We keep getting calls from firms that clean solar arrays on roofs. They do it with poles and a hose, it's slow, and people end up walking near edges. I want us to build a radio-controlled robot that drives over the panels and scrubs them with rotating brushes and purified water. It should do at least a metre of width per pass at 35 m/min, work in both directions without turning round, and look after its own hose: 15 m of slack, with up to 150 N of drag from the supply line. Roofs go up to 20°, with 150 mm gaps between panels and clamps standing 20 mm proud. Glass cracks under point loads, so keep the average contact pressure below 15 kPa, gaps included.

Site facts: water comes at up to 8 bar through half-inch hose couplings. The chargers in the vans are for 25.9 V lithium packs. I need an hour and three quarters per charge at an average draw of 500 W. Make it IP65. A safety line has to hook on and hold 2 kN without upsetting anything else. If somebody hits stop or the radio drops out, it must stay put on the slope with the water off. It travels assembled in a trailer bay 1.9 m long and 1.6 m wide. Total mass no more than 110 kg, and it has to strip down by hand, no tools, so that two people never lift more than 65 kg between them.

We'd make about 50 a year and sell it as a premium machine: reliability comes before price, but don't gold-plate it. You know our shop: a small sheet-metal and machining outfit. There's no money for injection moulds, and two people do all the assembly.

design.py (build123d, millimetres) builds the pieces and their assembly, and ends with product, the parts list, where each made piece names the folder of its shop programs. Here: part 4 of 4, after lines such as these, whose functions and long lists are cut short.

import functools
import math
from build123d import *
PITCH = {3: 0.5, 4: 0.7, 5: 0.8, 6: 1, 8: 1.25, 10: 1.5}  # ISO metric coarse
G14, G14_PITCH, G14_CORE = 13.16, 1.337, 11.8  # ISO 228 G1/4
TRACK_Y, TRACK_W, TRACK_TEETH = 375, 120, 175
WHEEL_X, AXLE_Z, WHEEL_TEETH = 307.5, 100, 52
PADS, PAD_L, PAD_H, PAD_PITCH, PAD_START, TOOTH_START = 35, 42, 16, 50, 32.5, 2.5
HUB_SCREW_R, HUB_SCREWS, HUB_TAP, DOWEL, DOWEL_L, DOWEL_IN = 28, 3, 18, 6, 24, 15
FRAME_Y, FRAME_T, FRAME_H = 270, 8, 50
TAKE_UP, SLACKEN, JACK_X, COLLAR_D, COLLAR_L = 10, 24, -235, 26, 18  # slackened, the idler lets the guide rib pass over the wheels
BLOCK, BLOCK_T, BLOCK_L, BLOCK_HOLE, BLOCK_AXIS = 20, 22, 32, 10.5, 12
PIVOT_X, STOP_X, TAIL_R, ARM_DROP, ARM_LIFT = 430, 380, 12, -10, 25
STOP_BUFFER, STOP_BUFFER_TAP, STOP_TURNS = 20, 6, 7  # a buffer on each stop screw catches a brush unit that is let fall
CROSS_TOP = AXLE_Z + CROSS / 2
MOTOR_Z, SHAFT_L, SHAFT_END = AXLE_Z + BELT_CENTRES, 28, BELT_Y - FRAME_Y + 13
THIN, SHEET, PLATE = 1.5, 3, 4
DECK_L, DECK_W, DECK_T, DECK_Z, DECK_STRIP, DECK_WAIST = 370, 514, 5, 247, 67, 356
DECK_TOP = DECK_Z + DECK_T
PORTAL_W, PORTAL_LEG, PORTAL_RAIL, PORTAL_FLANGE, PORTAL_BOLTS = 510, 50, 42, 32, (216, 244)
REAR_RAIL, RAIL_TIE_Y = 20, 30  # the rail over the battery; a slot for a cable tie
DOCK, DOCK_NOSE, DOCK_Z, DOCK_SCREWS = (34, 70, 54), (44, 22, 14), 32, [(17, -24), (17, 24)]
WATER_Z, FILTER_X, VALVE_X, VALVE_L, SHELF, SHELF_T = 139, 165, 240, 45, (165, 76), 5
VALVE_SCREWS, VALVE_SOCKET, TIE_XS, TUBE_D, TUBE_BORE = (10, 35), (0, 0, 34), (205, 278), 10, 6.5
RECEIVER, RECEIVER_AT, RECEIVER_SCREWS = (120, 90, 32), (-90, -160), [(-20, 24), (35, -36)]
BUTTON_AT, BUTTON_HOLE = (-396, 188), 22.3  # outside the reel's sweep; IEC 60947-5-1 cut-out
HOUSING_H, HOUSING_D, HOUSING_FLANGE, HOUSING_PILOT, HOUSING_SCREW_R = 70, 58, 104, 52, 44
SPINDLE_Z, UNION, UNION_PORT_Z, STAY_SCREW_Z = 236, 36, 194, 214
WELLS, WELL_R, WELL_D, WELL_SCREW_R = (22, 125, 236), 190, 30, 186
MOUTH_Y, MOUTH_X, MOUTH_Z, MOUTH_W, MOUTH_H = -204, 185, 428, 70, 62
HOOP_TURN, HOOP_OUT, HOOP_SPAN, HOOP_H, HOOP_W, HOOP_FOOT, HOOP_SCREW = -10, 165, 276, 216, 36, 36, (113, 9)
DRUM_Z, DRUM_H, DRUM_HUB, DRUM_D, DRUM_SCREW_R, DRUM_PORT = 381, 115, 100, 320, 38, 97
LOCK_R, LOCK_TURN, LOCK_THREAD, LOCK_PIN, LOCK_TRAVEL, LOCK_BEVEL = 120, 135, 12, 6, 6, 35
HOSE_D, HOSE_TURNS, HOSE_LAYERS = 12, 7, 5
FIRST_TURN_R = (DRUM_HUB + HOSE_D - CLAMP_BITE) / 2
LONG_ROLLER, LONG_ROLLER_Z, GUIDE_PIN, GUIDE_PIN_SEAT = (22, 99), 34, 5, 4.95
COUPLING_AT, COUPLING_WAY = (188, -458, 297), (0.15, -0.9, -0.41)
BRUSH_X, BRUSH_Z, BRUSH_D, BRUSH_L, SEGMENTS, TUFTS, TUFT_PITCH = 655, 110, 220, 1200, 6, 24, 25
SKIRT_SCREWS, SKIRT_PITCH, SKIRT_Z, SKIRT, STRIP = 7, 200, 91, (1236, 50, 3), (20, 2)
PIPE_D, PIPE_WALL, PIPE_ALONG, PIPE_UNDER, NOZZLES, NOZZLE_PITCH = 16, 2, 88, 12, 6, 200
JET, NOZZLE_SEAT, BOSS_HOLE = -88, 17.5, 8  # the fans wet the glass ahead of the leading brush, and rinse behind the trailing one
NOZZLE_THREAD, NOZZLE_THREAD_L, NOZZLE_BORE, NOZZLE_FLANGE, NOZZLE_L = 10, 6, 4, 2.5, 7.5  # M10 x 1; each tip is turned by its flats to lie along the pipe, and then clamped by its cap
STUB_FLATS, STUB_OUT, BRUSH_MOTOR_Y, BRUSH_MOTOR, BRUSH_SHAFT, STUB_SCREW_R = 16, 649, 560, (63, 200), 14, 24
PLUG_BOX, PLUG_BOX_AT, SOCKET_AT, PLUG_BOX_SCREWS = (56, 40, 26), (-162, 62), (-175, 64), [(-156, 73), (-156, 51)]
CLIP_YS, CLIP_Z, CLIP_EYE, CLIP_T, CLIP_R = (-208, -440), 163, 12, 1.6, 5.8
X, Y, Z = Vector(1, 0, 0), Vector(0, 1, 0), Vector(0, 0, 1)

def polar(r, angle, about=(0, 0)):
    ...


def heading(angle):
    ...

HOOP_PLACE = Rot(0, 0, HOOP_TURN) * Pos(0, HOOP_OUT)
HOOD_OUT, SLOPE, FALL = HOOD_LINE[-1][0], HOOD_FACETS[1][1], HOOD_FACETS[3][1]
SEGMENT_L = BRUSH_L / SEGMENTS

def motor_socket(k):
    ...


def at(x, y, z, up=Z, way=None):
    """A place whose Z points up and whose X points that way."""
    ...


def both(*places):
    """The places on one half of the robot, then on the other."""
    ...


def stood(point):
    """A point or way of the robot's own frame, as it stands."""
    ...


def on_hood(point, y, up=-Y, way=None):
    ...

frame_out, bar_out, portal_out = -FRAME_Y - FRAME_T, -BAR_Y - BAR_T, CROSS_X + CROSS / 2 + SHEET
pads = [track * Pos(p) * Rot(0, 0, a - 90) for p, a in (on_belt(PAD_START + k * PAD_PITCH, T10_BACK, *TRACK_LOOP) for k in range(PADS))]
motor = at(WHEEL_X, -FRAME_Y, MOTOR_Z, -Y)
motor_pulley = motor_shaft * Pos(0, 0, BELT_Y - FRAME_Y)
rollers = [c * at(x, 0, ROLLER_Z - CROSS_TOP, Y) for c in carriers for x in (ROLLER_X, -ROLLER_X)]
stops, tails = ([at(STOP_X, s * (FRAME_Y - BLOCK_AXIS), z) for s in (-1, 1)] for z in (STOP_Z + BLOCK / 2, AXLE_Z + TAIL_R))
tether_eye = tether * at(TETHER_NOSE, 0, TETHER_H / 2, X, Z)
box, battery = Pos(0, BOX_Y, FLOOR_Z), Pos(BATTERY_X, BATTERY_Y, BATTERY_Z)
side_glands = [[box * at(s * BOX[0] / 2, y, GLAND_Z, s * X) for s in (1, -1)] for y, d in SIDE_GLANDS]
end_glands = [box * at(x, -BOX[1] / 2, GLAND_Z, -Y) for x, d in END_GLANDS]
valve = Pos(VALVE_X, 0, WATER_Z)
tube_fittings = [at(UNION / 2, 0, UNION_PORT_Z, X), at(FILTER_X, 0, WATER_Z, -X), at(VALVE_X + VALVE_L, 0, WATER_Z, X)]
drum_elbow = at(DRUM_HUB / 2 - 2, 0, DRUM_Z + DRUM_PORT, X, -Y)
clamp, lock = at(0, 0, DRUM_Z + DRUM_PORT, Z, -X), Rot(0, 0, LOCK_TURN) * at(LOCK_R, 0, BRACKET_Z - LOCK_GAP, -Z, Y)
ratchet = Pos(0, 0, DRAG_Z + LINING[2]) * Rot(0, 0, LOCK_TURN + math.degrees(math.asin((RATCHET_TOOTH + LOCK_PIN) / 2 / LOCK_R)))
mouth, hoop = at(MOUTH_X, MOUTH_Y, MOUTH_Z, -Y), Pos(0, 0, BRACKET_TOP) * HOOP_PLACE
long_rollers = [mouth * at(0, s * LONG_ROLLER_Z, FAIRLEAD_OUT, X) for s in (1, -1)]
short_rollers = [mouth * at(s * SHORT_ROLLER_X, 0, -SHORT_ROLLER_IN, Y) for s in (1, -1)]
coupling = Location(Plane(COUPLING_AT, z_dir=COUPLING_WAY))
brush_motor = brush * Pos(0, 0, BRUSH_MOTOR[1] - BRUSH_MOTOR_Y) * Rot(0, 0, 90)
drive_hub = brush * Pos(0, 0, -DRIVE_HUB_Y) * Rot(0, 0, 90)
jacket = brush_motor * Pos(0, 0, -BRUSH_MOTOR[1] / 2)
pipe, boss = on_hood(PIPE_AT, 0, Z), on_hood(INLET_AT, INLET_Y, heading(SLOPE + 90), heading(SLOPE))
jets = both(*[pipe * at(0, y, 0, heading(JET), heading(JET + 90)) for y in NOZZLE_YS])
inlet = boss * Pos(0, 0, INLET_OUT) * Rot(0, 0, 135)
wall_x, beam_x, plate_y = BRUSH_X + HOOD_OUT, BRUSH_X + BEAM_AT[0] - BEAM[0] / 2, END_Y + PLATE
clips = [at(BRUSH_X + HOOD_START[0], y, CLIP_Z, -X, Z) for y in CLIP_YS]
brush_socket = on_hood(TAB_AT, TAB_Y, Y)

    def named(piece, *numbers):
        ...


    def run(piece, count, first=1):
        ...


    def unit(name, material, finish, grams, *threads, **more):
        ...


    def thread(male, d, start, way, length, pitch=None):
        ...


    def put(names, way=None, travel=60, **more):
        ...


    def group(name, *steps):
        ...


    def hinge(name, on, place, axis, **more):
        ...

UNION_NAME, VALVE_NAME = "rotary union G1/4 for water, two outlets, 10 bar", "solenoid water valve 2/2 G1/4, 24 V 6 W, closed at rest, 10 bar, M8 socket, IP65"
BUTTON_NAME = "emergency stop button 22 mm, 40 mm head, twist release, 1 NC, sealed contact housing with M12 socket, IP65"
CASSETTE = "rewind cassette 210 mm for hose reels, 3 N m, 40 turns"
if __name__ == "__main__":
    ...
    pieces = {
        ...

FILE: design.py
        "Brush segment": unit("roller brush segment 220 x 200, bore 80, PA612 bristles 0.2 mm in helical rows", "nylon bristles", "#8a7a68 plastic", 480),
        "Battery": unit("slide-in lithium-ion battery pack 25.9 V 45 Ah, 7S9P 21700, 100 A peak, with BMS protection, thermistor, 50 A main fuse, switch, handle and docking socket, IP65", "ABS", "#141414 plastic", 5800),
        "Battery dock": unit("floating docking connector, 2 poles, 70 A, with face seal and potted 16 mm2 leads, IP67 when mated", "PA6-GF30", "black plastic", 140, *[thread(False, 5, (*p, 0), Z, 12) for p in DOCK_SCREWS]),
        "Radio receiver": unit("radio remote control receiver 868 MHz, 200 m, 5 V, serial output, 2 A stop contact that opens on the handset's stop or a lost link, built-in aerial, M12 8-pin socket, IP67",
                               "ASA", "white plastic", 190, *[thread(False, 4, (*p, 0), Z, 8) for p in RECEIVER_SCREWS]),
        "Stop button": unit(BUTTON_NAME, "PA6", "red plastic", 28, thread(True, 22, (0, 0, 0), -Z, 14, 1.5)),
        "Stop contacts": unit(BUTTON_NAME, "PA6", "black plastic", 45, thread(False, 22, (0, 0, 0), -Z, 12, 1.5)),
        "Plug box": unit("sealed connection box with M12 power socket, 16 A, IP67", "PC", "white plastic", 60),
        "Brush socket": unit("M12 power panel connector, 4 pins, 16 A, M16 x 1.5 neck, moulded lead, IP67", "brass", "nickel", 24, thread(True, 16, (0, 0, 0), -Z, 10, 1.5)),
        "Water valve": unit(VALVE_NAME, "PA6-GF30", "black plastic", 160, thread(False, G14, (0, 0, 0), X, 10), thread(False, G14, (VALVE_L, 0, 0), -X, 10),
                            *[thread(False, 4, (x, 0, CROSS_TOP + SHELF_T - WATER_Z), Z, 8) for x in VALVE_SCREWS]),
        "Water filter": unit("in-line water strainer G1/4, 100 mesh, 10 bar", "PP", "grey plastic", 60, thread(False, G14, (0, 0, 0), Z, 9), thread(True, G14, (0, 0, VALVE_X - FILTER_X), Z, 8)),
        "Tube fitting": unit("push-in water fitting G1/4, 10 mm tube, straight, 10 bar", "stainless steel 316", "stainless steel", 28, thread(True, G14, (0, 0, 0), -Z, 7)),
        "Inlet elbow": unit("push-in water elbow G1/4, 10 mm tube, swivelling, 10 bar", "acetal (POM)", "black plastic", 14, thread(True, G14, (0, 0, 0), -Z, 7)),
        "Drum elbow": unit("hose elbow G1/4 with union nut, 12 mm hose, 10 bar, stainless", "stainless steel 316", "stainless steel", 70, thread(True, G14, (0, 0, 0), -Z, 7)),
        "Nozzle": unit("flat fan nozzle tip with flange, flats and sealing washer, 80 degrees, 0.8 l/min at 3 bar", "stainless steel 303", "stainless steel", 2),
        "Nozzle cap": unit("union nut M10 x 1, bore 6.2, stainless", "stainless steel 316", "stainless steel", 4.5, thread(False, NOZZLE_THREAD, (0, 0, 0), -Z, 7.5, 1)),
        "Union body": unit(UNION_NAME, "stainless steel 304", "stainless steel", 300, *[thread(False, G14, (s * UNION / 2, 0, UNION_PORT_Z - SPINDLE_Z + 12), -s * X, 10) for s in (-1, 1)],
                           *[thread(False, 4, (x, -UNION / 2, STAY_SCREW_Z - SPINDLE_Z + 12), Y, 10) for x in (-10, 10)]),
        "Union rotor": unit(UNION_NAME, "stainless steel 304", "stainless steel", 55, thread(True, G14, (0, 0, 0), Z, 8)),
        "Rewind cassette": unit(CASSETTE, "PA6-GF30", "black plastic", 2100), "Cassette arbor": unit(CASSETTE, "PA6-GF30", "black plastic", 28),
        "Wound hose": unit("water hose 12 x 8, braided EPDM, 17 m, 15 bar", "rubber EPDM", "#5f7fc4 rubber", 1300),
        "Kink guard": unit("ribbed kink guard and stop for 12 mm hose", "rubber EPDM", "#3f423f rubber", 35),
        "Hose coupling": unit("quick hose coupling 1/2 inch, both halves", "brass", "nickel", 190),
    }
    pieces["Screw block"]["threads"] = [thread(False, 8, (0, -BLOCK / 2, BLOCK_AXIS), Y, BLOCK)]

    bodies = {"chassis": [], "swivel": ["Swivel spindle-1", "Union rotor-1", "Reel bracket-1", "Reel hoop-1", "Rope strap-1", "Spigot seal-1", "Reel axle-1", "Cassette arbor-1", "Lower shell-1",
                                        "Upper shell-1", "Reel cover-1", "Reel cap-1", "Cap screw-1", "Fairlead-1", "Circlip-9", *run("Bearing inner ring", 2, 13),
                                        *run("Hoop nut", 4), *run("Hoop screw", 4), *run("Flange screw", 4), *run("Drum seal", 2), *run("Shell screw", 3), *run("Shell nut", 3),
                                        *run("Seam screw", 3), *run("Seam nut", 3), *run("Fairlead screw", 4), *run("Roller pin", 2), *run("Guide axle", 2),
                                        "Bearing spacer-1", "Drum lock-1", "Plunger nut-1", "Nose cleat-1", *run("Nose screw", 2), *run("Nose nut", 2), *run("Cleat screw", 2)],
              "reel drum": ["Drum hub-1", "Drum elbow-1", "Wound hose-1", "Rewind cassette-1", "Hose clamp-1", *run("Clamp screw", 2),
                            *run("Drum flange", 2), *run("Drum screw", 4), *run("Cassette nut", 3), *run("Cassette screw", 3),
                            "Drag plate-1", "Pressure plate-1", "Drag ring-1", *run("Drag lining", 2), *run("Drag spacer", 4), *run("Drag spring", 4), *run("Drag screw", 4)],
              "tether": ["Tether collar-1", "Tether bush-1", "Tether eye-1"], "reel drag": ["Ratchet disc-1"], "drum lock": ["Lock pin-1"], "hose end": ["Hose coupling-1", "Kink guard-1"]}
    joints = [hinge("swivel", "chassis", (0, 0, DECK_TOP + HOUSING_H / 2), Z, holds_by="load"), hinge("tether", "chassis", (0, 0, tether_eye.position.Z), Z, holds_by="load"),
              {"name": "drum lock", "type": "slide", "on": "swivel", "moves": "drum lock", "at": stood(lock.position), "axis": -Z, "range": [0, LOCK_TRAVEL], "holds_by": ["Lock pin-1", "Drum lock-1"]},
              hinge("reel drum", "swivel", (0, 0, DRUM_Z + DRUM_H / 2), Z, holds_by=["Lock pin-1", "Ratchet disc-1"], after={"drum lock": LOCK_TRAVEL}),  # with the pin drawn, the hose pulls out by hand
              hinge("reel drag", "reel drum", ratchet.position, Z, holds_by=["Drag lining-2", "Ratchet disc-1"], after={"drum lock": LOCK_TRAVEL}),
              {"name": "hose end", "type": "ball", "on": "swivel", "moves": "hose end", "at": stood(COUPLING_AT), "axis": stood(COUPLING_WAY), "slack": True}]  # it hangs on the hose
    for name, copy, place in zip(("top guide", "bottom guide", "outer guide", "inner guide"), ["Top roller-1", "Bottom roller-1", *run("Side roller", 2)], long_rollers + short_rollers):
        bodies[name] = [copy]
        joints.append(hinge(name, "swivel", place.position, place.z_axis.direction))
    joins = [["Kink guard-1", "Hose coupling-1", "glue"], ["Circlip-9", "Swivel spindle-1", "snap"]]

    def join(names, other, how):
        joins.extend([name, other, how] for name in names)

    join(run("Bearing outer ring", 2, 13), "Swivel housing-1", "press")
    join(run("Cross tube", 2), "Battery slide-1", "weld")
    join(["Knob nut-1"], "Rear portal-1", "press")
    joins += [["Tether bush-1", "Tether collar-1", "press"], ["Tether circlip-1", "Swivel housing-1", "snap"], ["Drag lining-1", "Drag plate-1", "glue"], ["Drag lining-2", "Pressure plate-1", "glue"]]
    join(run("Hoop nut", 4), "Reel hoop-1", "press")
    join(["Rope strap-1"], "Reel hoop-1", "glue")
    join(run("Cassette nut", 3), "Drum flange-2", "press")
    join(run("Roller pin", 2) + run("Guide axle", 2), "Fairlead-1", "press")
    join(run("Box insert", 10) + run("Board insert", 10), "Control box-1", "press")  # knurled and set hot

    BACKED_OFF = STOP_TURNS * 360  # a stop screw; each turn lowers its brush by 5.6, and the bristles work at 5 to 10
    couples, drives, stop_list, track_steps, portal_steps, valve_steps, brush_steps = [], [], [], [], [], [], []

    for h, (side, end) in enumerate((("right", "front"), ("left", "rear"))):
        s = 1 - 2 * h
        out, ahead = -s * Y, s * X

        def one(piece):
            return f"{piece}-{h + 1}"

        def own(piece, count, before=0):
            return run(piece, count, before + h * count + 1)

        # Chassis and track
        inner, outer, circlips, wheels, axles = own("Bearing inner ring", 4), own("Bearing outer ring", 4), own("Circlip", 4), own("Track wheel", 2), own("Wheel axle", 2)
        wheel_hubs, web_parts = own("Wheel hub", 2), (own("Wheel dowel", 2 * HUB_SCREWS), own("Large washer", 2 * HUB_SCREWS, 16), own("Wheel screw", 2 * HUB_SCREWS))
        fixings = [[names[k * HUB_SCREWS:(k + 1) * HUB_SCREWS] for names in web_parts] for k in range(2)]
        turning = [[wheels[k], wheel_hubs[k], *outer[2 * k:2 * k + 2], *sum(fixings[k], [])] for k in range(2)]
        join(run("Cross tube", 2), one("Inner frame"), "weld")  # TIG fillets
        join([one("Valve shelf")], one("Cross tube"), "weld")
        join(own("Pulley dowel", HUB_SCREWS) + fixings[0][0], wheel_hubs[0], "press")
        join(fixings[1][0], wheel_hubs[1], "press")
        join(own("Track pad", PADS), one("Track belt"), "weld")  # TPU on TPU, by hot plate at the belt maker's, in a jig that indexes on every fifth tooth
        joins += [[copy, f"Inner frame-{n}", "weld"] for piece in ("Pivot saddle", "Pivot boss") for copy, n in zip(own(piece, 2), (1 + h, 2 - h))]  # set by a plug gauge in the pivot's hole
        for k in range(4):
            joins += [[outer[k], wheel_hubs[k // 2], "press"], [circlips[k], axles[k // 2], "snap"]]
            bodies[f"{side} roller {k + 1}"] = [own("Support roller", 4)[k]]
            joints.append(hinge(f"{side} roller {k + 1}", "chassis", both(rollers[k])[h].position, Y))
        bodies[f"{side} track"] = [*turning[0], one("Wheel pulley"), *own("Pulley screw", HUB_SCREWS), *own("Pulley dowel", HUB_SCREWS)]
        bodies[f"{side} idler"] = turning[1]
        bodies[f"{side} motor"] = [one(n) for n in ("Track motor shaft", "Pulley key", "Motor pulley", "Pulley flange", "Shaft screw")]
        joints += [hinge(f"{side} track", "chassis", (s * WHEEL_X, -s * TRACK_Y, AXLE_Z), Y), hinge(f"{side} idler", "chassis", (-s * WHEEL_X, -s * TRACK_Y, AXLE_Z), Y),
                   hinge(f"{side} motor", "chassis", (s * WHEEL_X, -s * FRAME_Y, MOTOR_Z), Y)]
        couples += [{"follows": f"{side} idler", "drive": f"{side} track", "between": wheels[::-1], "belt": one("Track belt")},
                    {"follows": f"{side} motor", "drive": f"{side} track", "between": [one("Motor pulley"), one("Wheel pulley")], "belt": one("Drive belt")}]
        drives.append({"joint": f"{side} track", "by": [one("Track motor"), one("Track motor shaft")], "rated": 23, "peak": 45, "speed": 462, "brake": True})
        for k, way in enumerate((-out, out)):
            track_steps += [put(own("Lift stop", 2)[k], way), put(own("Lift stop screw", 2)[k], way), put(own("Lift stop nut", 2)[k], -way),
                            put(own("Screw block", 4)[2 + k], way), put(own("Block screw", 8)[4 + 2 * k:6 + 2 * k], way),
                            group(f"{end} stop {k + 1}", put(own("Stop screw", 2)[k]), put(own("Stop nut", 2)[k], -Z)), put(f"@{end} stop {k + 1}", Z), put(own("Stop buffer", 2)[k], -Z)]
        track_steps.append(put(own("Tube plug", 2), out, 90))
        for k in range(2):
            cheeks, washers, name = own("Carrier cheek", 4)[2 * k:2 * k + 2], own("Large washer", 4, 8)[2 * k:2 * k + 2], f"{side} carrier {k + 1}"
            track_steps += [group(name, put(cheeks[1]), put(own("Roller axle", 4)[2 * k:2 * k + 2], out), put(own("Support roller", 4)[2 * k:2 * k + 2], out, 120), put(cheeks[0], out),
                                  put(washers[0], out), put(own("Tie screw", 2)[k], out, 150), put(washers[1], -out), put(own("Tie nut", 2)[k], -out),
                                  put(own("Carrier cap", 2)[k], Z), *[put(own(n, 8)[4 * k:4 * k + 4], Z) for n in ("Cheek washer", "Cheek screw")]),
                            put("@" + name, out, 160), *[put(own(n, 4)[2 * k:2 * k + 2], Z) for n in ("Large washer", "Carrier screw")]]
        track_steps += [put([one(n) for n in ("Track gearbox", "Track motor flange", "Track motor", "Track brake and encoder", "Track motor shaft")], -out), put(own("Motor screw", 4), out),
                        put(one("Pulley key"), both(motor_pulley)[h].x_axis.direction, 20), put(one("Motor pulley"), out),
                        put(one("Belt case"), out), put(own("Case screw", 2), -out)]
        for k, name in enumerate((f"{side} drive wheel", f"{side} idler wheel")):
            track_steps += [group(name, put(wheel_hubs[k]), put(fixings[k][0], out), put([inner[2 * k], outer[2 * k]], out), put(axles[k], -out, 180), put([inner[2 * k + 1], outer[2 * k + 1]], -out),
                                  put(circlips[2 * k], out), put(circlips[2 * k + 1], -out), put(wheels[k], out, 140), *[put(names, out) for names in fixings[k][1:]],
                                  *([] if k else [put(own("Pulley dowel", HUB_SCREWS), -out), put(one("Wheel pulley"), -out), put(own("Pulley screw", HUB_SCREWS), -out), put(one("Drive belt"), -out)])),
                            put("@" + name, out, 200)]  # the drive wheel brings its belt, which slides onto the open end of the motor's pulley
        idler = [*turning[1], axles[1], *inner[2:], *circlips[2:], own("Axle collar", 2)[1], own("Idler screw", 2)[1]]
        track_steps += [put(own("Frame screw", 4)[3], -out), put(own("Axle collar", 2)[1], -out), put(own("Idler screw", 2)[1], -out), put(one("Pulley flange"), out), put(one("Shaft screw"), out),
                        put(one("Motor cover"), Z, 100), put(one("Belt guard"), out, 70), put(own("Cover screw", 4)[:2], ahead, 20), put(own("Cover screw", 4)[2:], -ahead, 20),
                        group(f"{side} padded belt", put(one("Track belt")), *[put(pad, place.y_axis.direction, 10) for pad, place in zip(own("Track pad", PADS), both(*pads)[h * PADS:])]),
                        put(f"@{side} padded belt", out, 140, aside=dict.fromkeys(idler, stood(ahead * SLACKEN))),
                        put(one("Side bar"), out), put(own("Frame screw", 4)[:3], out), put(own("Axle collar", 2)[0], out), put(own("Idler screw", 2)[0], out)]
        for k, way in enumerate((out, -out)):
            track_steps += [group(f"{side} jack {k + 1}", put(own("Jack screw", 2)[k]), put(own("Jack nut", 2)[k], -ahead, 90), put(own("Screw block", 4)[k], -ahead, 90)),
                            put(f"@{side} jack {k + 1}", way, 35), put(own("Block screw", 8)[2 * k:2 * k + 2], way, 35)]

        # Portal and water valve
        portal, fittings = ("Portal-1", "Rear portal-1")[h], own("Tube fitting", 3)
        join(own("Deck nut", 2), portal, "press")
        join(own("Gusset nut", 3), one("Deck gusset"), "press")
        portal_steps += [group(f"{side} gusset", put(one("Deck gusset")), put(own("Gusset nut", 3), -out)), group(f"{end} portal", put(portal), put(own("Deck nut", 2), -Z), *([put("Knob nut-1", X)] if h else [])),
                         put(f"@{end} portal", Z, 200), put(own("Portal screw", 4), -ahead), put(own("Portal nut", 4), ahead, 20)]
        valve_steps += [group(f"{end} valve", put(one("Water valve")), put(one("Water filter"), -ahead), put(fittings[1], -ahead), put(fittings[2], ahead)),
                        put(f"@{end} valve", Y, 40), put(own("Valve screw", 2), -Z)]

        # Brush unit
        inner, outer, hubs = own("Bearing inner ring", 2, 8), own("Bearing outer ring", 2, 8), own("End hub", 2)
        plates, arms, brackets, bushes, plugs = (own(n, 2) for n in ("End plate", "Brush arm", "Arm bracket", "Pivot bush", "Pipe plug"))
        bodies[f"{end} arm"] = [*map(one, ("Hood", "Handle doubler", "Brush beam", "Motor plate", "Bearing plate", "Torque plate", "Oval flange", "Motor stub", "Stub spacer", "Stub washer", "Stub nut", "Stub gland", "Brush motor",
                                           "Idle stub", "Idle screw", "Plug box", "Motor jacket", "Jacket screw", "Spray pipe", "Feed pipe", "Inlet boss", "Inlet nut", "Inlet elbow", "Skirt", "Skirt strip", "Handle",
                                           "Pipe screw", "Pipe guide screw", "Socket tab", "Brush socket", "Socket nut")),
                                *plates, *arms, *brackets, *bushes, *plugs, *inner, *own("Torque screw", 3), *own("Nozzle boss", NOZZLES),
                                *[c for n in ("Pivot shim", "Plug box screw", "Corner buffer", "Buffer screw", "Cable clip", "Clip screw", "Clip nut", "Handle screw") for c in own(n, 2)],
                                *own("Row nut", 10), *own("Row screw", 7), *own("Plate nut", 4), *own("Plate screw", 4), *own("Stub screw", 4), *own("Nozzle", NOZZLES), *own("Nozzle cap", NOZZLES),
                                *own("Skirt screw", SKIRT_SCREWS), *own("Skirt nut", SKIRT_SCREWS)]
        bodies[f"{end} brush"] = [*map(one, ("Core tube", "Drive hub", "Hub key", "Hub washer", "Hub screw", "Brush motor shaft")), *hubs, *outer,
                                  *own("Hub ring", 3), *own("Core screw", 6), *own("Brush segment", SEGMENTS), *own("Segment screw", SEGMENTS)]
        for k, way in enumerate((out, -out)):
            name = f"{end} height {k + 1}"
            bodies[name] = [own(n, 2)[k] for n in ("Stop screw", "Stop nut", "Stop buffer")]  # the nut is run down and locked at each setting
            joints.append({"name": name, "type": "screw", "on": "chassis", "moves": name, "at": stood(both(stops[k])[h].position), "axis": Z, "pitch": PITCH[8], "range": [0, BACKED_OFF],
                           "holds_by": [own("Stop nut", 2)[k], own("Screw block", 4)[2 + k]]})
            joins += [[plates[k], one("Brush beam"), "weld"], [plates[k], one("Hood"), "weld"], [brackets[k], one("Brush beam"), "weld"], [arms[k], brackets[k], "weld"],  # TIG
                      [bushes[k], arms[k], "press"], [plugs[k], one("Spray pipe"), "solder"], [outer[k], hubs[k], "press"],  # the pipe is silver brazed by torch
                      [own("Pin clip", 2)[k], own("Pivot pin", 2)[k], "snap"], [own("Pull ring", 2)[k], own("Pivot pin", 2)[k], "linked"]]
            join(own("Row nut", 10)[5 * k:5 * k + 5], plates[k], "press")
            join(own("Plate nut", 4)[2 * k:2 * k + 2], one(("Motor plate", "Bearing plate")[k]), "press")
        join([one("Brush beam"), one("Handle doubler")], one("Hood"), "weld")  # stitched
        join([one("Socket tab")], one("Brush beam"), "weld")
        joins += [[one("Feed pipe"), one("Spray pipe"), "solder"], [one("Feed pipe"), one("Inlet boss"), "solder"], [inner[0], one("Motor stub"), "press"]]
        join(own("Nozzle boss", NOZZLES), one("Spray pipe"), "solder")
        joints += [hinge(f"{end} arm", "chassis", (s * PIVOT_X, 0, AXLE_Z), out, range=[ARM_DROP, ARM_LIFT], holds_by="load",  # it drops over a gap or a ridge
                         after={f"{end} height {k}": BACKED_OFF for k in (1, 2)}),
                   hinge(f"{end} brush", f"{end} arm", (s * BRUSH_X, 0, BRUSH_Z), Y)]
        stop_list += [{"joint": f"{end} arm", "at": ARM_LIFT, "between": [arms[0], own("Lift stop", 2)[0]]}, {"joint": f"{end} arm", "at": ARM_DROP, "between": [arms[0], own("Stop buffer", 2)[0]]}]
        drives.append({"joint": f"{end} brush", "by": [one("Brush motor"), one("Brush motor shaft")], "rated": 4, "peak": 8, "speed": 1800})
        slope, feed = both(boss)[h].z_axis.direction, heading(FALL).rotate(Axis.Z, 180 * h)
        brush_steps += [
            *[group(f"{end} arm {k + 1}", put(brackets[k]), put(arms[k], -ahead)) for k in range(2)],
            *[group(f"{end} hub {k + 1}", put(hub), put(own("Hub ring", 3)[k], way)) for k, (hub, way) in enumerate(zip([*hubs, one("Drive hub")], (-out, out, out)))],
            group(f"{end} pipe", put(one("Spray pipe")), put(one("Feed pipe"), -feed, 20), put(one("Inlet boss"), -both(boss)[h].x_axis.direction, 20),
                  put(plugs[0], out), put(plugs[1], -out), *[put(own(n, NOZZLES), jets[h * NOZZLES].z_axis.direction) for n in ("Nozzle boss", "Nozzle", "Nozzle cap")]),
            group(f"{end} brush drive", put([one("Brush motor"), one("Brush motor shaft")]), put(one("Hub key"), both(drive_hub)[h].x_axis.direction, 20), put(f"@{end} hub 3", -out),
                  put(one("Hub washer"), -out), put(one("Hub screw"), -out), put(one("Motor jacket"), out, 210), put(one("Jacket screw"), both(jacket)[h].x_axis.direction, 20),
                  put(one("Motor stub"), out), put(own("Stub screw", 4), out), put(f"@{end} hub 1", out, 90), put([inner[0], outer[0]], out), put(one("Stub spacer"), out)),
            group(f"{end} idle end", put(one("Bearing plate")), put(own("Plate nut", 4)[2:], out), put(one("Idle stub"), out), put(one("Oval flange"), -out),
                  put(own("Plate screw", 4)[2:] + [one("Idle screw")], -out)),
            group(f"{end} motor end", put(one("Motor plate")), put(own("Plate nut", 4)[:2], -out), put(one("Torque plate"), out), put(own("Plate screw", 4)[:2], out)),
            group(f"{end} roller", put(one("Core tube")), put(f"@{end} brush drive", out, 320), put(f"@{end} hub 2", -out), put([inner[1], outer[1]], -out),
                  put(own("Core screw", 6)[:3], ahead), put(own("Core screw", 6)[3:], -ahead), *[put(c, -out, 1250 - k * SEGMENT_L) for k, c in enumerate(own("Brush segment", SEGMENTS))],
                  put(own("Segment screw", SEGMENTS), -Z, 90), put(f"@{end} idle end", -out), put(f"@{end} motor end", out), *[put(one(n), out) for n in ("Stub washer", "Stub nut", "Stub gland")]),
            group(f"{end} unit", put(one("Brush beam")), put(plates[0], out), put(plates[1], -out), put(one("Hood"), Z, 200), put([one("Handle doubler"), one("Socket tab")], -ahead), put(f"@{end} arm 1", -ahead), put(f"@{end} arm 2", -ahead),
                  put(own("Pivot shim", 2)[0], out), put(own("Pivot shim", 2)[1], -out), put(bushes[0], out), put(bushes[1], -out), put(own("Row nut", 10)[:5], -out), put(own("Row nut", 10)[5:], out),
                  put(one("Brush socket"), -out), put(one("Socket nut"), out, 30), put(own("Cable clip", 2), -ahead), put(own("Clip screw", 2), -ahead), put(own("Clip nut", 2), ahead, 20),
                  put(f"@{end} pipe", path=[stood(-12 * slope), [0, 0, -200]]), put(one("Pipe screw"), out), put(one("Pipe guide screw"), -out), put(one("Inlet nut"), slope),
                  put(one("Inlet elbow"), slope), put(one("Skirt"), -ahead), put(one("Skirt strip"), -ahead), put(own("Skirt screw", SKIRT_SCREWS), ahead), put(own("Skirt nut", SKIRT_SCREWS), -ahead),
                  put([one("Handle"), *own("Corner buffer", 2)], ahead), put(own("Handle screw", 2) + own("Buffer screw", 2), -ahead),
                  put(f"@{end} roller", -Z, 220), put(own("Row screw", 7)[:2] + own("Torque screw", 3), out), put(own("Row screw", 7)[2:], -out), put(one("Plug box"), out), put(own("Plug box screw", 2), out)),
            *[group(f"{end} pin {k + 1}", put(own("Pivot pin", 2)[k]), put(own("Pull ring", 2)[k], in_place="opened")) for k in range(2)],
            put(f"@{end} unit", ahead, 150), put(f"@{end} pin 1", -out), put(f"@{end} pin 2", out), put(own("Pin clip", 2), Z, 40)]

    order = [
        put("Inner frame-1"), put(run("Cross tube", 2), Y, 200), put("Inner frame-2", Y, 200), put([*run("Valve shelf", 2), "Battery slide-1"], Z),
        put(named("Pivot saddle", 1, 4), Y), put(named("Pivot saddle", 2, 3), -Y), put(named("Pivot boss", 1, 4), -Y), put(named("Pivot boss", 2, 3), Y),
        *track_steps, put("Battery dock-1", Z), put(run("Dock screw", 2), -Z),
        group("stop", put("Button post-1"), put("Stop button-1", Z), put("Stop contacts-1", -Z)), put("@stop", path=[stood(-40 * Y), stood(-220 * X)]), put(run("Post screw", 2), -Y),
        put(run("Crush sleeve", 8), X), put("Tray-1", -Z), *portal_steps, *valve_steps,
        group("box", put("Control box-1"), put(run("Box insert", 6) + run("Board insert", 10), Z, 120), put(run("Box insert", 4, 7), -Z), put("Controller board-1", Z, 120), put(run("Board screw", 10), Z, 120),
              *[put([f"{n} gland-{k}" for n in ("Small", "Encoder", "Brush", "Motor")], way) for k, way in ((1, X), (2, -X))], put(["Small gland-3", "Encoder gland-3", *run("Battery gland", 2)], -Y), put("Vent-1", Y),
              *[put(named("Small gland nut", k, k + 2) + named("Large gland nut", k, k + 2), way, 20) for k, way in ((1, -X), (2, X))],
              put(run("Small gland nut", 2, 5) + run("Large gland nut", 2, 5), Y, 20), put("Small gland nut-7", -Y, 20)),
        put("@box", Z, 220), put(run("Box screw", 4), -Z),
        put("Box gasket-1", Z, 100), put("Box lid-1", Z, 100), put(run("Lid screw", 6), Z),
        group("fairlead", put("Fairlead-1"), put(run("Side roller", 2), -Y), put(run("Roller pin", 2), Z, 100), put(["Top roller-1", "Bottom roller-1"], -Y), put(run("Guide axle", 2), X, 130)),
        group("top flange", put("Drum flange-2"), put(run("Cassette nut", 3), -Z)),
        group("drag plate", put("Drag plate-1"), put("Drag lining-1", Z)), group("pressure plate", put("Pressure plate-1"), put("Drag lining-2", -Z)),
        group("drum", put("Drum hub-1"), put("Drum elbow-1", X), put("Hose clamp-1", -X), put(run("Clamp screw", 2), -X), put("Wound hose-1", -Z, 100), put("Drum flange-1", -Z),
              put(run("Drag spring", 4) + run("Drag spacer", 4), -Z), put("@pressure plate", -Z), put("Drag ring-1", -Z), put("Ratchet disc-1", -Z), put("@drag plate", -Z), put(run("Drag screw", 4), -Z),
              put("@top flange", Z), put(run("Drum screw", 4), Z), put(["Rewind cassette-1", "Cassette arbor-1"], Z), put(run("Cassette screw", 3), Z)),
        group("hoop", put("Reel hoop-1"), put(run("Hoop nut", 4), Z), put("Rope strap-1", Z)),
        group("cradle", put("Reel bracket-1"), put("Lower shell-1", Z, 240), put(run("Shell screw", 3), Z), put(run("Shell nut", 3), -Z)),
        group("dome", put("Upper shell-1"), put("Nose cleat-1", Z), put(run("Nose screw", 2), Z), put(run("Nose nut", 2), -Z)),
        group("reel", put("Swivel spindle-1"), put("@cradle", Z), put("Spigot seal-1", Z), put("Reel axle-1", Z), put(run("Flange screw", 4), Z), put("Drum seal-1", Z, 160), put("Drum seal-2", Z, 160),
              put(["Drum lock-1", "Lock pin-1"], -Z), put("Plunger nut-1", Z), put("@drum", Z, 220), put("@dome", Z, 150), put(run("Cleat screw", 2), -Y), put(run("Seam screw", 3), Z, 100),
              *[put(nut, path=[[0, 0, -10], stood(polar(30, a))]) for nut, a in zip(run("Seam nut", 3), WELLS)], put("Reel cover-1", Z), put("Reel cap-1", Z), put("Cap screw-1", Z),
              put("@hoop", HOOP_PLACE.y_axis.direction, 80), put(run("Hoop screw", 4), -Z), put("@fairlead", -Y), put(run("Fairlead screw", 4), -Y)),
        group("tether", put("Tether collar-1"), put("Tether bush-1", Z), put("Tether eye-1", tether_eye.z_axis.direction)),
        group("deck", put("Swivel housing-1"), put(["Bearing inner ring-13", "Bearing outer ring-13"], -Z), put("Bearing spacer-1", Z, 80),
              put(["Bearing inner ring-14", "Bearing outer ring-14"], Z), put("@tether", Z), put("Tether circlip-1", Z), put("Deck-1", -Z),
              put(run("Housing screw", 2), -Z), put("@right gusset", -Z), put("@left gusset", -Z), put([*run("Handle", 2, 3), "Radio receiver-1"], Z), put([*run("Handle screw", 4, 5), *run("Receiver screw", 2)], -Z),
              put("@reel", Z, 120), put("Circlip-9", -Z), put(["Union body-1", "Union rotor-1"], -Z), put("Union stay-1", -Y), put(run("Housing screw", 2, 3), -Z), put(run("Stay screw", 2), -Y),
              put("Tube fitting-1", X), put("Tube fitting-4", -X)),
        put("@deck", Z, 140), put(run("Deck screw", 4), Z, 30), put(run("Gusset screw", 3), -Y, 25), put(run("Gusset screw", 3, 4), Y, 25), *brush_steps,
        put("Battery-1", path=[stood(-285 * X), [0, 0, 200]]), put("Battery knob-1", -X), put("Kink guard-1", COUPLING_WAY), put("Hose coupling-1", COUPLING_WAY)]

    def lead(on, by, place, out, **more):
        return {"on": on, "by": by, "at": stood(place), "out": stood(out), **more}

    def mouth_of(on, by, place):
        return lead(on, by, place.position, place.z_axis.direction)

    def socket(number, **more):
        return {"board": "Controller board-1", "ref": f"J{number}", "fitted_in_place": True, **more}  # the lead is pulled through its gland, terminated over the bench and drawn back

    def hold(by, place):
        return {"by": by, "at": stood(place.position), "along": stood(place.z_axis.direction)}

    def gland(by, place):
        return hold(by, place * Pos(0, 0, 7))

    def shelf_tie(h, x, d):
        return {"tie": f"Valve shelf-{h + 1}", "at": stood(((1 - 2 * h) * x, SHELF[1] / 2 - 4, CROSS_TOP + SHELF_T + d / 2 + 0.15)), "along": stood(X)}

    def harness(name, ends, holds, *runs, **more):
        return {"name": name, "ends": ends, "holds": holds, "runs": [[stood(p) if isinstance(p, tuple) else p for p in way] for way in runs], **more}

    def cable(kind, d, *cores):
        return [{"kind": kind, "d": d, "from": "a", "to": "b", **({"cores": [[net, str(a), str(b), colour, amps] for net, a, b, colour, amps in cores]} if cores else {})}]

    def motor_cores(name, amps, pin=2):
        return (f"{name.upper()}_A", 1, 1, "brown", amps), (f"{name.upper()}_B", 2, pin, "blue", amps)

    # Rails
    #   V_BAT    battery, 25.9 V, 42 A with everything at its rating; 50 A fuse in the pack; sealed dock, 16 mm2, ring lugs on M5 terminals
    #   V_RIGHT, V_LEFT (20 A fuses) and V_FRONT, V_REAR (10 A fuses)    behind the relays K1 and K2, which close on precharged rails and are checked for welding at each start
    #   V_AUX    3 A fuse; feeds the stop chain and the 5 V 0.5 A converter (processor, watchdog, encoders, radio)
    #   V_SAFE   V_AUX behind the stop button (V_STOP) and the receiver's stop contact, 1.5 A: relay coils, 12 V gate supply, brakes and valves,
    #            so a stop cuts the motors twice over without the processor, applies the brakes and shuts the water
    # Loads
    #   track motors 12.5 A    an H-bridge each, J6 and J10, 2 x 3.3 (AWG 12, good for 21 A) to the M23 socket
    #   brush motors 7.5 A     an H-bridge each, J7 and J11, 2 x 1.3 to the M12 socket at the unit's pivots, along the hood to the plug box, then through the stub axle
    #   brakes 0.45 A, encoders    low-side switch and inputs, J8 and J12, 6 x 0.25 screened
    #   valves 0.27 A    low-side switch, J9 and J13;  stop button J3;  radio receiver J4
    BOXED = {"after": "Box screw-1"}
    harnesses = [
        harness("Battery", {"pack": lead("Battery-1", "heavy-duty 2", (battery * Pos(DOCK[0] / 2, DOCK[1] / 2, DOCK_Z)).position, Y, drawn="Battery dock-1", amps=70, row=stood(X), after="Battery knob-1"),
                            "minus": socket(1, by="ring M5", out=stood(Y)), "plus": socket(2, by="ring M5", out=stood(Y))},
                {"g1": gland("Battery gland-1", end_glands[2]), "g2": gland("Battery gland-2", end_glands[3])},
                ["pack", 193, "g1", 140, "minus"], ["pack", 179, "g2", 140, "plus"],
                wires=[["GND", "pack.1", "minus.1", "16 mm2 silicone black", 42], ["V_BAT", "pack.2", "plus.1", "16 mm2 silicone red", 42]], **BOXED),
        harness("Stop button", {"a": socket(3), "b": lead("Stop contacts-1", "M12 4", (BUTTON_AT[0], BUTTON_AT[1] - 28, DECK_TOP - PLATE - 36), -Y)},
                {"g": gland("Small gland-3", end_glands[0]), "t": shelf_tie(1, TIE_XS[0], 5)}, ["a", 80, "g", 190, (-100, 20, 140), "t", 255, (-320, 58, 150), "b"],
                cables=cable("2x0.34 black cable", 5, ("V_AUX", 1, 1, "brown", 1.5), ("V_STOP", 3, 2, "blue", 1.5)), **BOXED),
        harness("Radio", {"a": socket(4), "b": lead("Radio receiver-1", "M12 8", (RECEIVER_AT[0], RECEIVER_AT[1] + RECEIVER[1] / 2 + 14, DECK_TOP + 16), Y, after="Deck screw-1")},
                {"g": gland("Encoder gland-3", end_glands[1])}, ["a", 85, "g", 250, (-50, 22, 165), (-100, 20, 205), (-96, -22, 260), "b"],
                cables=cable("6x0.25 screened black cable", 6.1, ("+5V", 1, 1, "brown", 0.1), ("GND", 2, 2, "white", 0.1), ("RX", 3, 3, "green", 0.01), ("TX", 4, 4, "yellow", 0.01),
                             ("V_STOP", 6, 5, "grey", 1.5), ("V_SAFE", 7, 6, "pink", 1.5)), **BOXED)]
    routes = [
        {"motor": [200, (175, 130, 180), "t", 137], "encoder": [210, (178, 60, 172)], "valve": [145, (175, 50, 158)], "brush": [215, (205, 115, 130)], "hinge": [290, (410, 45, 135)]},
        {"motor": [165], "encoder": [145], "valve": [150], "brush": [210, (-205, 100, 130)], "hinge": [280, (-360, 10, 120), (-430, -15, 135)]}]
    for h, (side, end) in enumerate((("right", "front"), ("left", "rear"))):
        half, first, way, wall = Rot(0, 0, 180 * h), 6 + 4 * h, routes[h], {"keyed": "each lead reaches only the socket behind its own gland"}
        rail = {} if h else {"t": {"tie": "Portal-1", "at": stood((portal_out - SHEET / 2, RAIL_TIE_Y, DECK_Z - PORTAL_RAIL - 5)), "along": stood(Y)}}
        plug_box, fittings = half * on_hood((0, 0), -plate_y), [mouth_of(name, "fitting", half * place * Pos(0, 0, 24)) for name, place in zip(own("Tube fitting", 3), tube_fittings)]
        harnesses += [
            harness(f"{side} track motor", {"a": socket(first, **wall), "b": mouth_of(one("Track motor"), "M23 6", half * motor * motor_socket(0))},
                    {"g": gland(one("Motor gland"), side_glands[3][h]), **rail}, ["a", 81, "g", *way["motor"], "b"], cables=cable("2x3.3 black cable", 8.8, *motor_cores(side, 12.5)), **BOXED),
            harness(f"{side} encoder and brake", {"a": socket(first + 2, **wall), "b": mouth_of(one("Track brake and encoder"), "M17 8", half * motor * motor_socket(1))},
                    {"g": gland(one("Encoder gland"), side_glands[1][h])}, ["a", 92, "g", *way["encoder"], "b"],
                    cables=cable("6x0.25 screened black cable", 6.1, ("V_SAFE", 1, 1, "pink", 0.45), (f"{side.upper()}_BRAKE", 2, 2, "grey", 0.45), ("GND", 3, 3, "white", 0.02),
                                 ("+5V", 4, 4, "brown", 0.02), (f"{side.upper()}_ENC_A", 5, 5, "green", 0.01), (f"{side.upper()}_ENC_B", 6, 6, "yellow", 0.01)), **BOXED),
            harness(f"{end} valve", {"a": socket(first + 3, **wall), "b": mouth_of(one("Water valve"), "M8 3", half * valve * at(*VALVE_SOCKET, -X))},
                    {"g": gland(one("Small gland"), side_glands[0][h])}, ["a", 80, "g", *way["valve"], "b"],
                    cables=cable("2x0.34 black cable", 5, ("V_SAFE", 1, 1, "brown", 0.27), (f"{end.upper()}_VALVE", 2, 3, "blue", 0.27)), **BOXED),
            harness(f"{end} brush cable", {"a": socket(first + 1, **wall), "b": mouth_of(one("Brush socket"), "M12 power 4", half * brush_socket * Pos(0, 0, 14)) | {"after": own("Pin clip", 2)[0]}},
                    {"g": gland(one("Brush gland"), side_glands[2][h]), "t": shelf_tie(h, TIE_XS[1], 6.9)},
                    ["a", 85, "g", *way["brush"], "t", *way["hinge"], "b"], cables=cable("2x1.3 black robot cable", 6.9, *motor_cores(end, 7.5, 3)), **BOXED),
            harness(f"{end} hood lead", {"a": mouth_of(one("Brush socket"), "lead", half * brush_socket * at(0, 0, -24, -Z)),
                                         "b": mouth_of(one("Plug box"), "M12 power 4", plug_box * at(*SOCKET_AT, -10, -Z)) | {"after": own("Plug box screw", 2)[0]}},
                    {f"c{k}": hold(own("Cable clip", 2)[k], half * clips[k] * at(0, 0, CLIP_R, Y)) for k in range(2)},
                    ["a", 74, "c0", 232, "c1", 140, "b"], cables=cable("2x1.3 black cable", 6.9, *motor_cores(end, 7.5, 3)), after=one("Socket nut")),
            harness(f"{end} brush motor lead", {"a": mouth_of(one("Plug box"), "screw", plug_box * at(PLUG_BOX_AT[0] + PLUG_BOX[0] / 2 + 12, PLUG_BOX_AT[1], 16, X)),
                                               "b": mouth_of(one("Brush motor"), "lead", half * brush_motor * at(0, 0, 2.5 - BRUSH_MOTOR[1], -Z))},
                    {"g": gland(one("Stub gland"), half * on_hood((0, 0), -STUB_OUT))},
                    ["a", 200, *[tuple((half * Pos(p)).position) for p in ((590, -668, 165), (640, -704, 128))], "g", 99, "b"], cables=cable("2x1.3 white cable", 6.9, *motor_cores(end, 7.5)), after=own("Plug box screw", 2)[0]),
            harness(f"{end} feed tube", {"a": fittings[0], "b": fittings[1]}, {}, ["a", 120, "b"], cables=cable("black PU water hose", TUBE_D), after="Deck screw-1"),
            harness(f"{end} spray tube", {"a": fittings[2], "b": mouth_of(one("Inlet elbow"), "fitting", half * inlet * at(27, 0, 16.5, X))}, {}, ["a", 270, "b"], cables=cable("black PU water hose", TUBE_D))]

    def along_hose(distance):
        return "hose end", (coupling * Pos(0, 0, distance)).position, COUPLING_WAY

    def from_elbow(angle):
        return "reel drum", (drum_elbow * Pos(27, 0, 16.5)).position - X * FIRST_TURN_R + polar(FIRST_TURN_R, angle), (*polar(1, angle - 90), 0)

    def on_hub(angle, drop):
        return "reel drum", (*polar(FIRST_TURN_R, angle), DRUM_Z + DRUM_PORT - drop), (*polar(1, angle - 90), 0)

    def cord(d, finish, *points):
        return {"d": d, "finish": finish, "through": [[body, *map(stood, place)] for body, *place in points]}

    def water(start, end, bore):
        return {"of": "water", "bar": 8, "in": stood(start.position), "out": stood(end.position), "bore": bore}

    hank = [(0, -6), (60, -10), (110, -28), (138, 0), (110, 28), (60, 10), (0, 6), (-60, 10), (-110, 28), (-138, 0), (-110, -28), (-60, -10), (0, -6)]
    product = {
        "name": "Tracked twin-brush solar panel cleaning robot",
        "yearly": 50,
        "pieces": pieces, "bodies": bodies, "joins": joins, "joints": joints, "stops": stop_list, "couples": couples, "drives": drives,
        "rolls": {"along": stood(X), "wheels": [["right track", "Track wheel-1"], ["left track", "Track wheel-3"]]},
        "harnesses": harnesses,
        "cables": [
            cord(HOSE_D, "#5f7fc4 rubber", *map(from_elbow, (0, -50, -100, -150)), *[on_hub(angle, drop) for angle, drop in ((-165, 0), (-205, 0), (-260, 8), (-315, 19))]),
            cord(HOSE_D, "#5f7fc4 rubber", ("swivel", (114, 22, 435), (0.2, -1, 0)), ("swivel", long_rollers[1].position + (-5, 0, (LONG_ROLLER[0] + HOSE_D) / 2), (0.1, -1, -0.15)), along_hose(-80), along_hose(20)),
            cord(16, "#d9d8cf plastic", along_hose(50), ("swivel", (205, -765, 170), (-0.05, -1, -0.38)), ("swivel", (120, -1095, 66), (-0.3, -1, -0.24)), ("swivel", (-35, -1475, 8), (-0.3, -1, 0))),
            *[cord(10, "#bdb8b0 fabric", *[("swivel", (hoop * Pos(*p, HOOP_H + z)).position) for p in hank]) for z in (6.5, 17.5)]],
        "order": order,
        "show": [{"move": {"front arm": 20, "rear arm": 20}, "seconds": 1}, {"move": {"front arm": 0, "rear arm": 0}, "seconds": 1},
                 {"move": {"roll": 700, "front brush": -1440, "rear brush": -1440, "swivel": -30, "tether": 30, "reel drum": -180, "reel drag": 180}, "seconds": 2.5, "steady": True},
                 {"move": {"drum lock": LOCK_TRAVEL}, "seconds": 0.2},
                 {"move": {"roll": 0, "front brush": 0, "rear brush": 0, "swivel": 0, "tether": 0, "reel drum": 0}, "seconds": 2.5, "steady": True}, {"move": {"drum lock": 0}, "seconds": 0.3}],
        "spec": {"grams": 83000, "volts": 25.9, "watts": 500, "run_hours": 1.75, "ip": 65,
                 "loads": [{"on": "Reel bracket-1", "newtons": 290, "way": stood(-Y), "at": stood((MOUTH_X, MOUTH_Y, MOUTH_Z - MOUTH_H / 2))},  # the hose trails at 150 N, and pays out at 290 N at most
                           {"on": "Tether eye-1", "newtons": 2000, "way": stood(tether_eye.z_axis.direction), "at": stood((tether_eye * Pos(0, 0, 40)).position)},  # the safety line stops a slide
                           {"joint": "right track", "newton_metres": 45}, {"joint": "front brush", "newton_metres": 8}, {"in": "Spray pipe-1", "bar": 8}, {"in": "Drum hub-1", "bar": 8}],
                 "flows": [water(drum_elbow * Pos(24, 0, 16.5), tube_fittings[0] * Pos(0, 0, 21), 6), water(*[f * Pos(0, 0, 21) for f in tube_fittings[1:]], 6),
                           water(inlet * Pos(24, 0, 16.5), jets[2] * Pos(0, 0, NOZZLE_SEAT + 3), 1)]},
    }
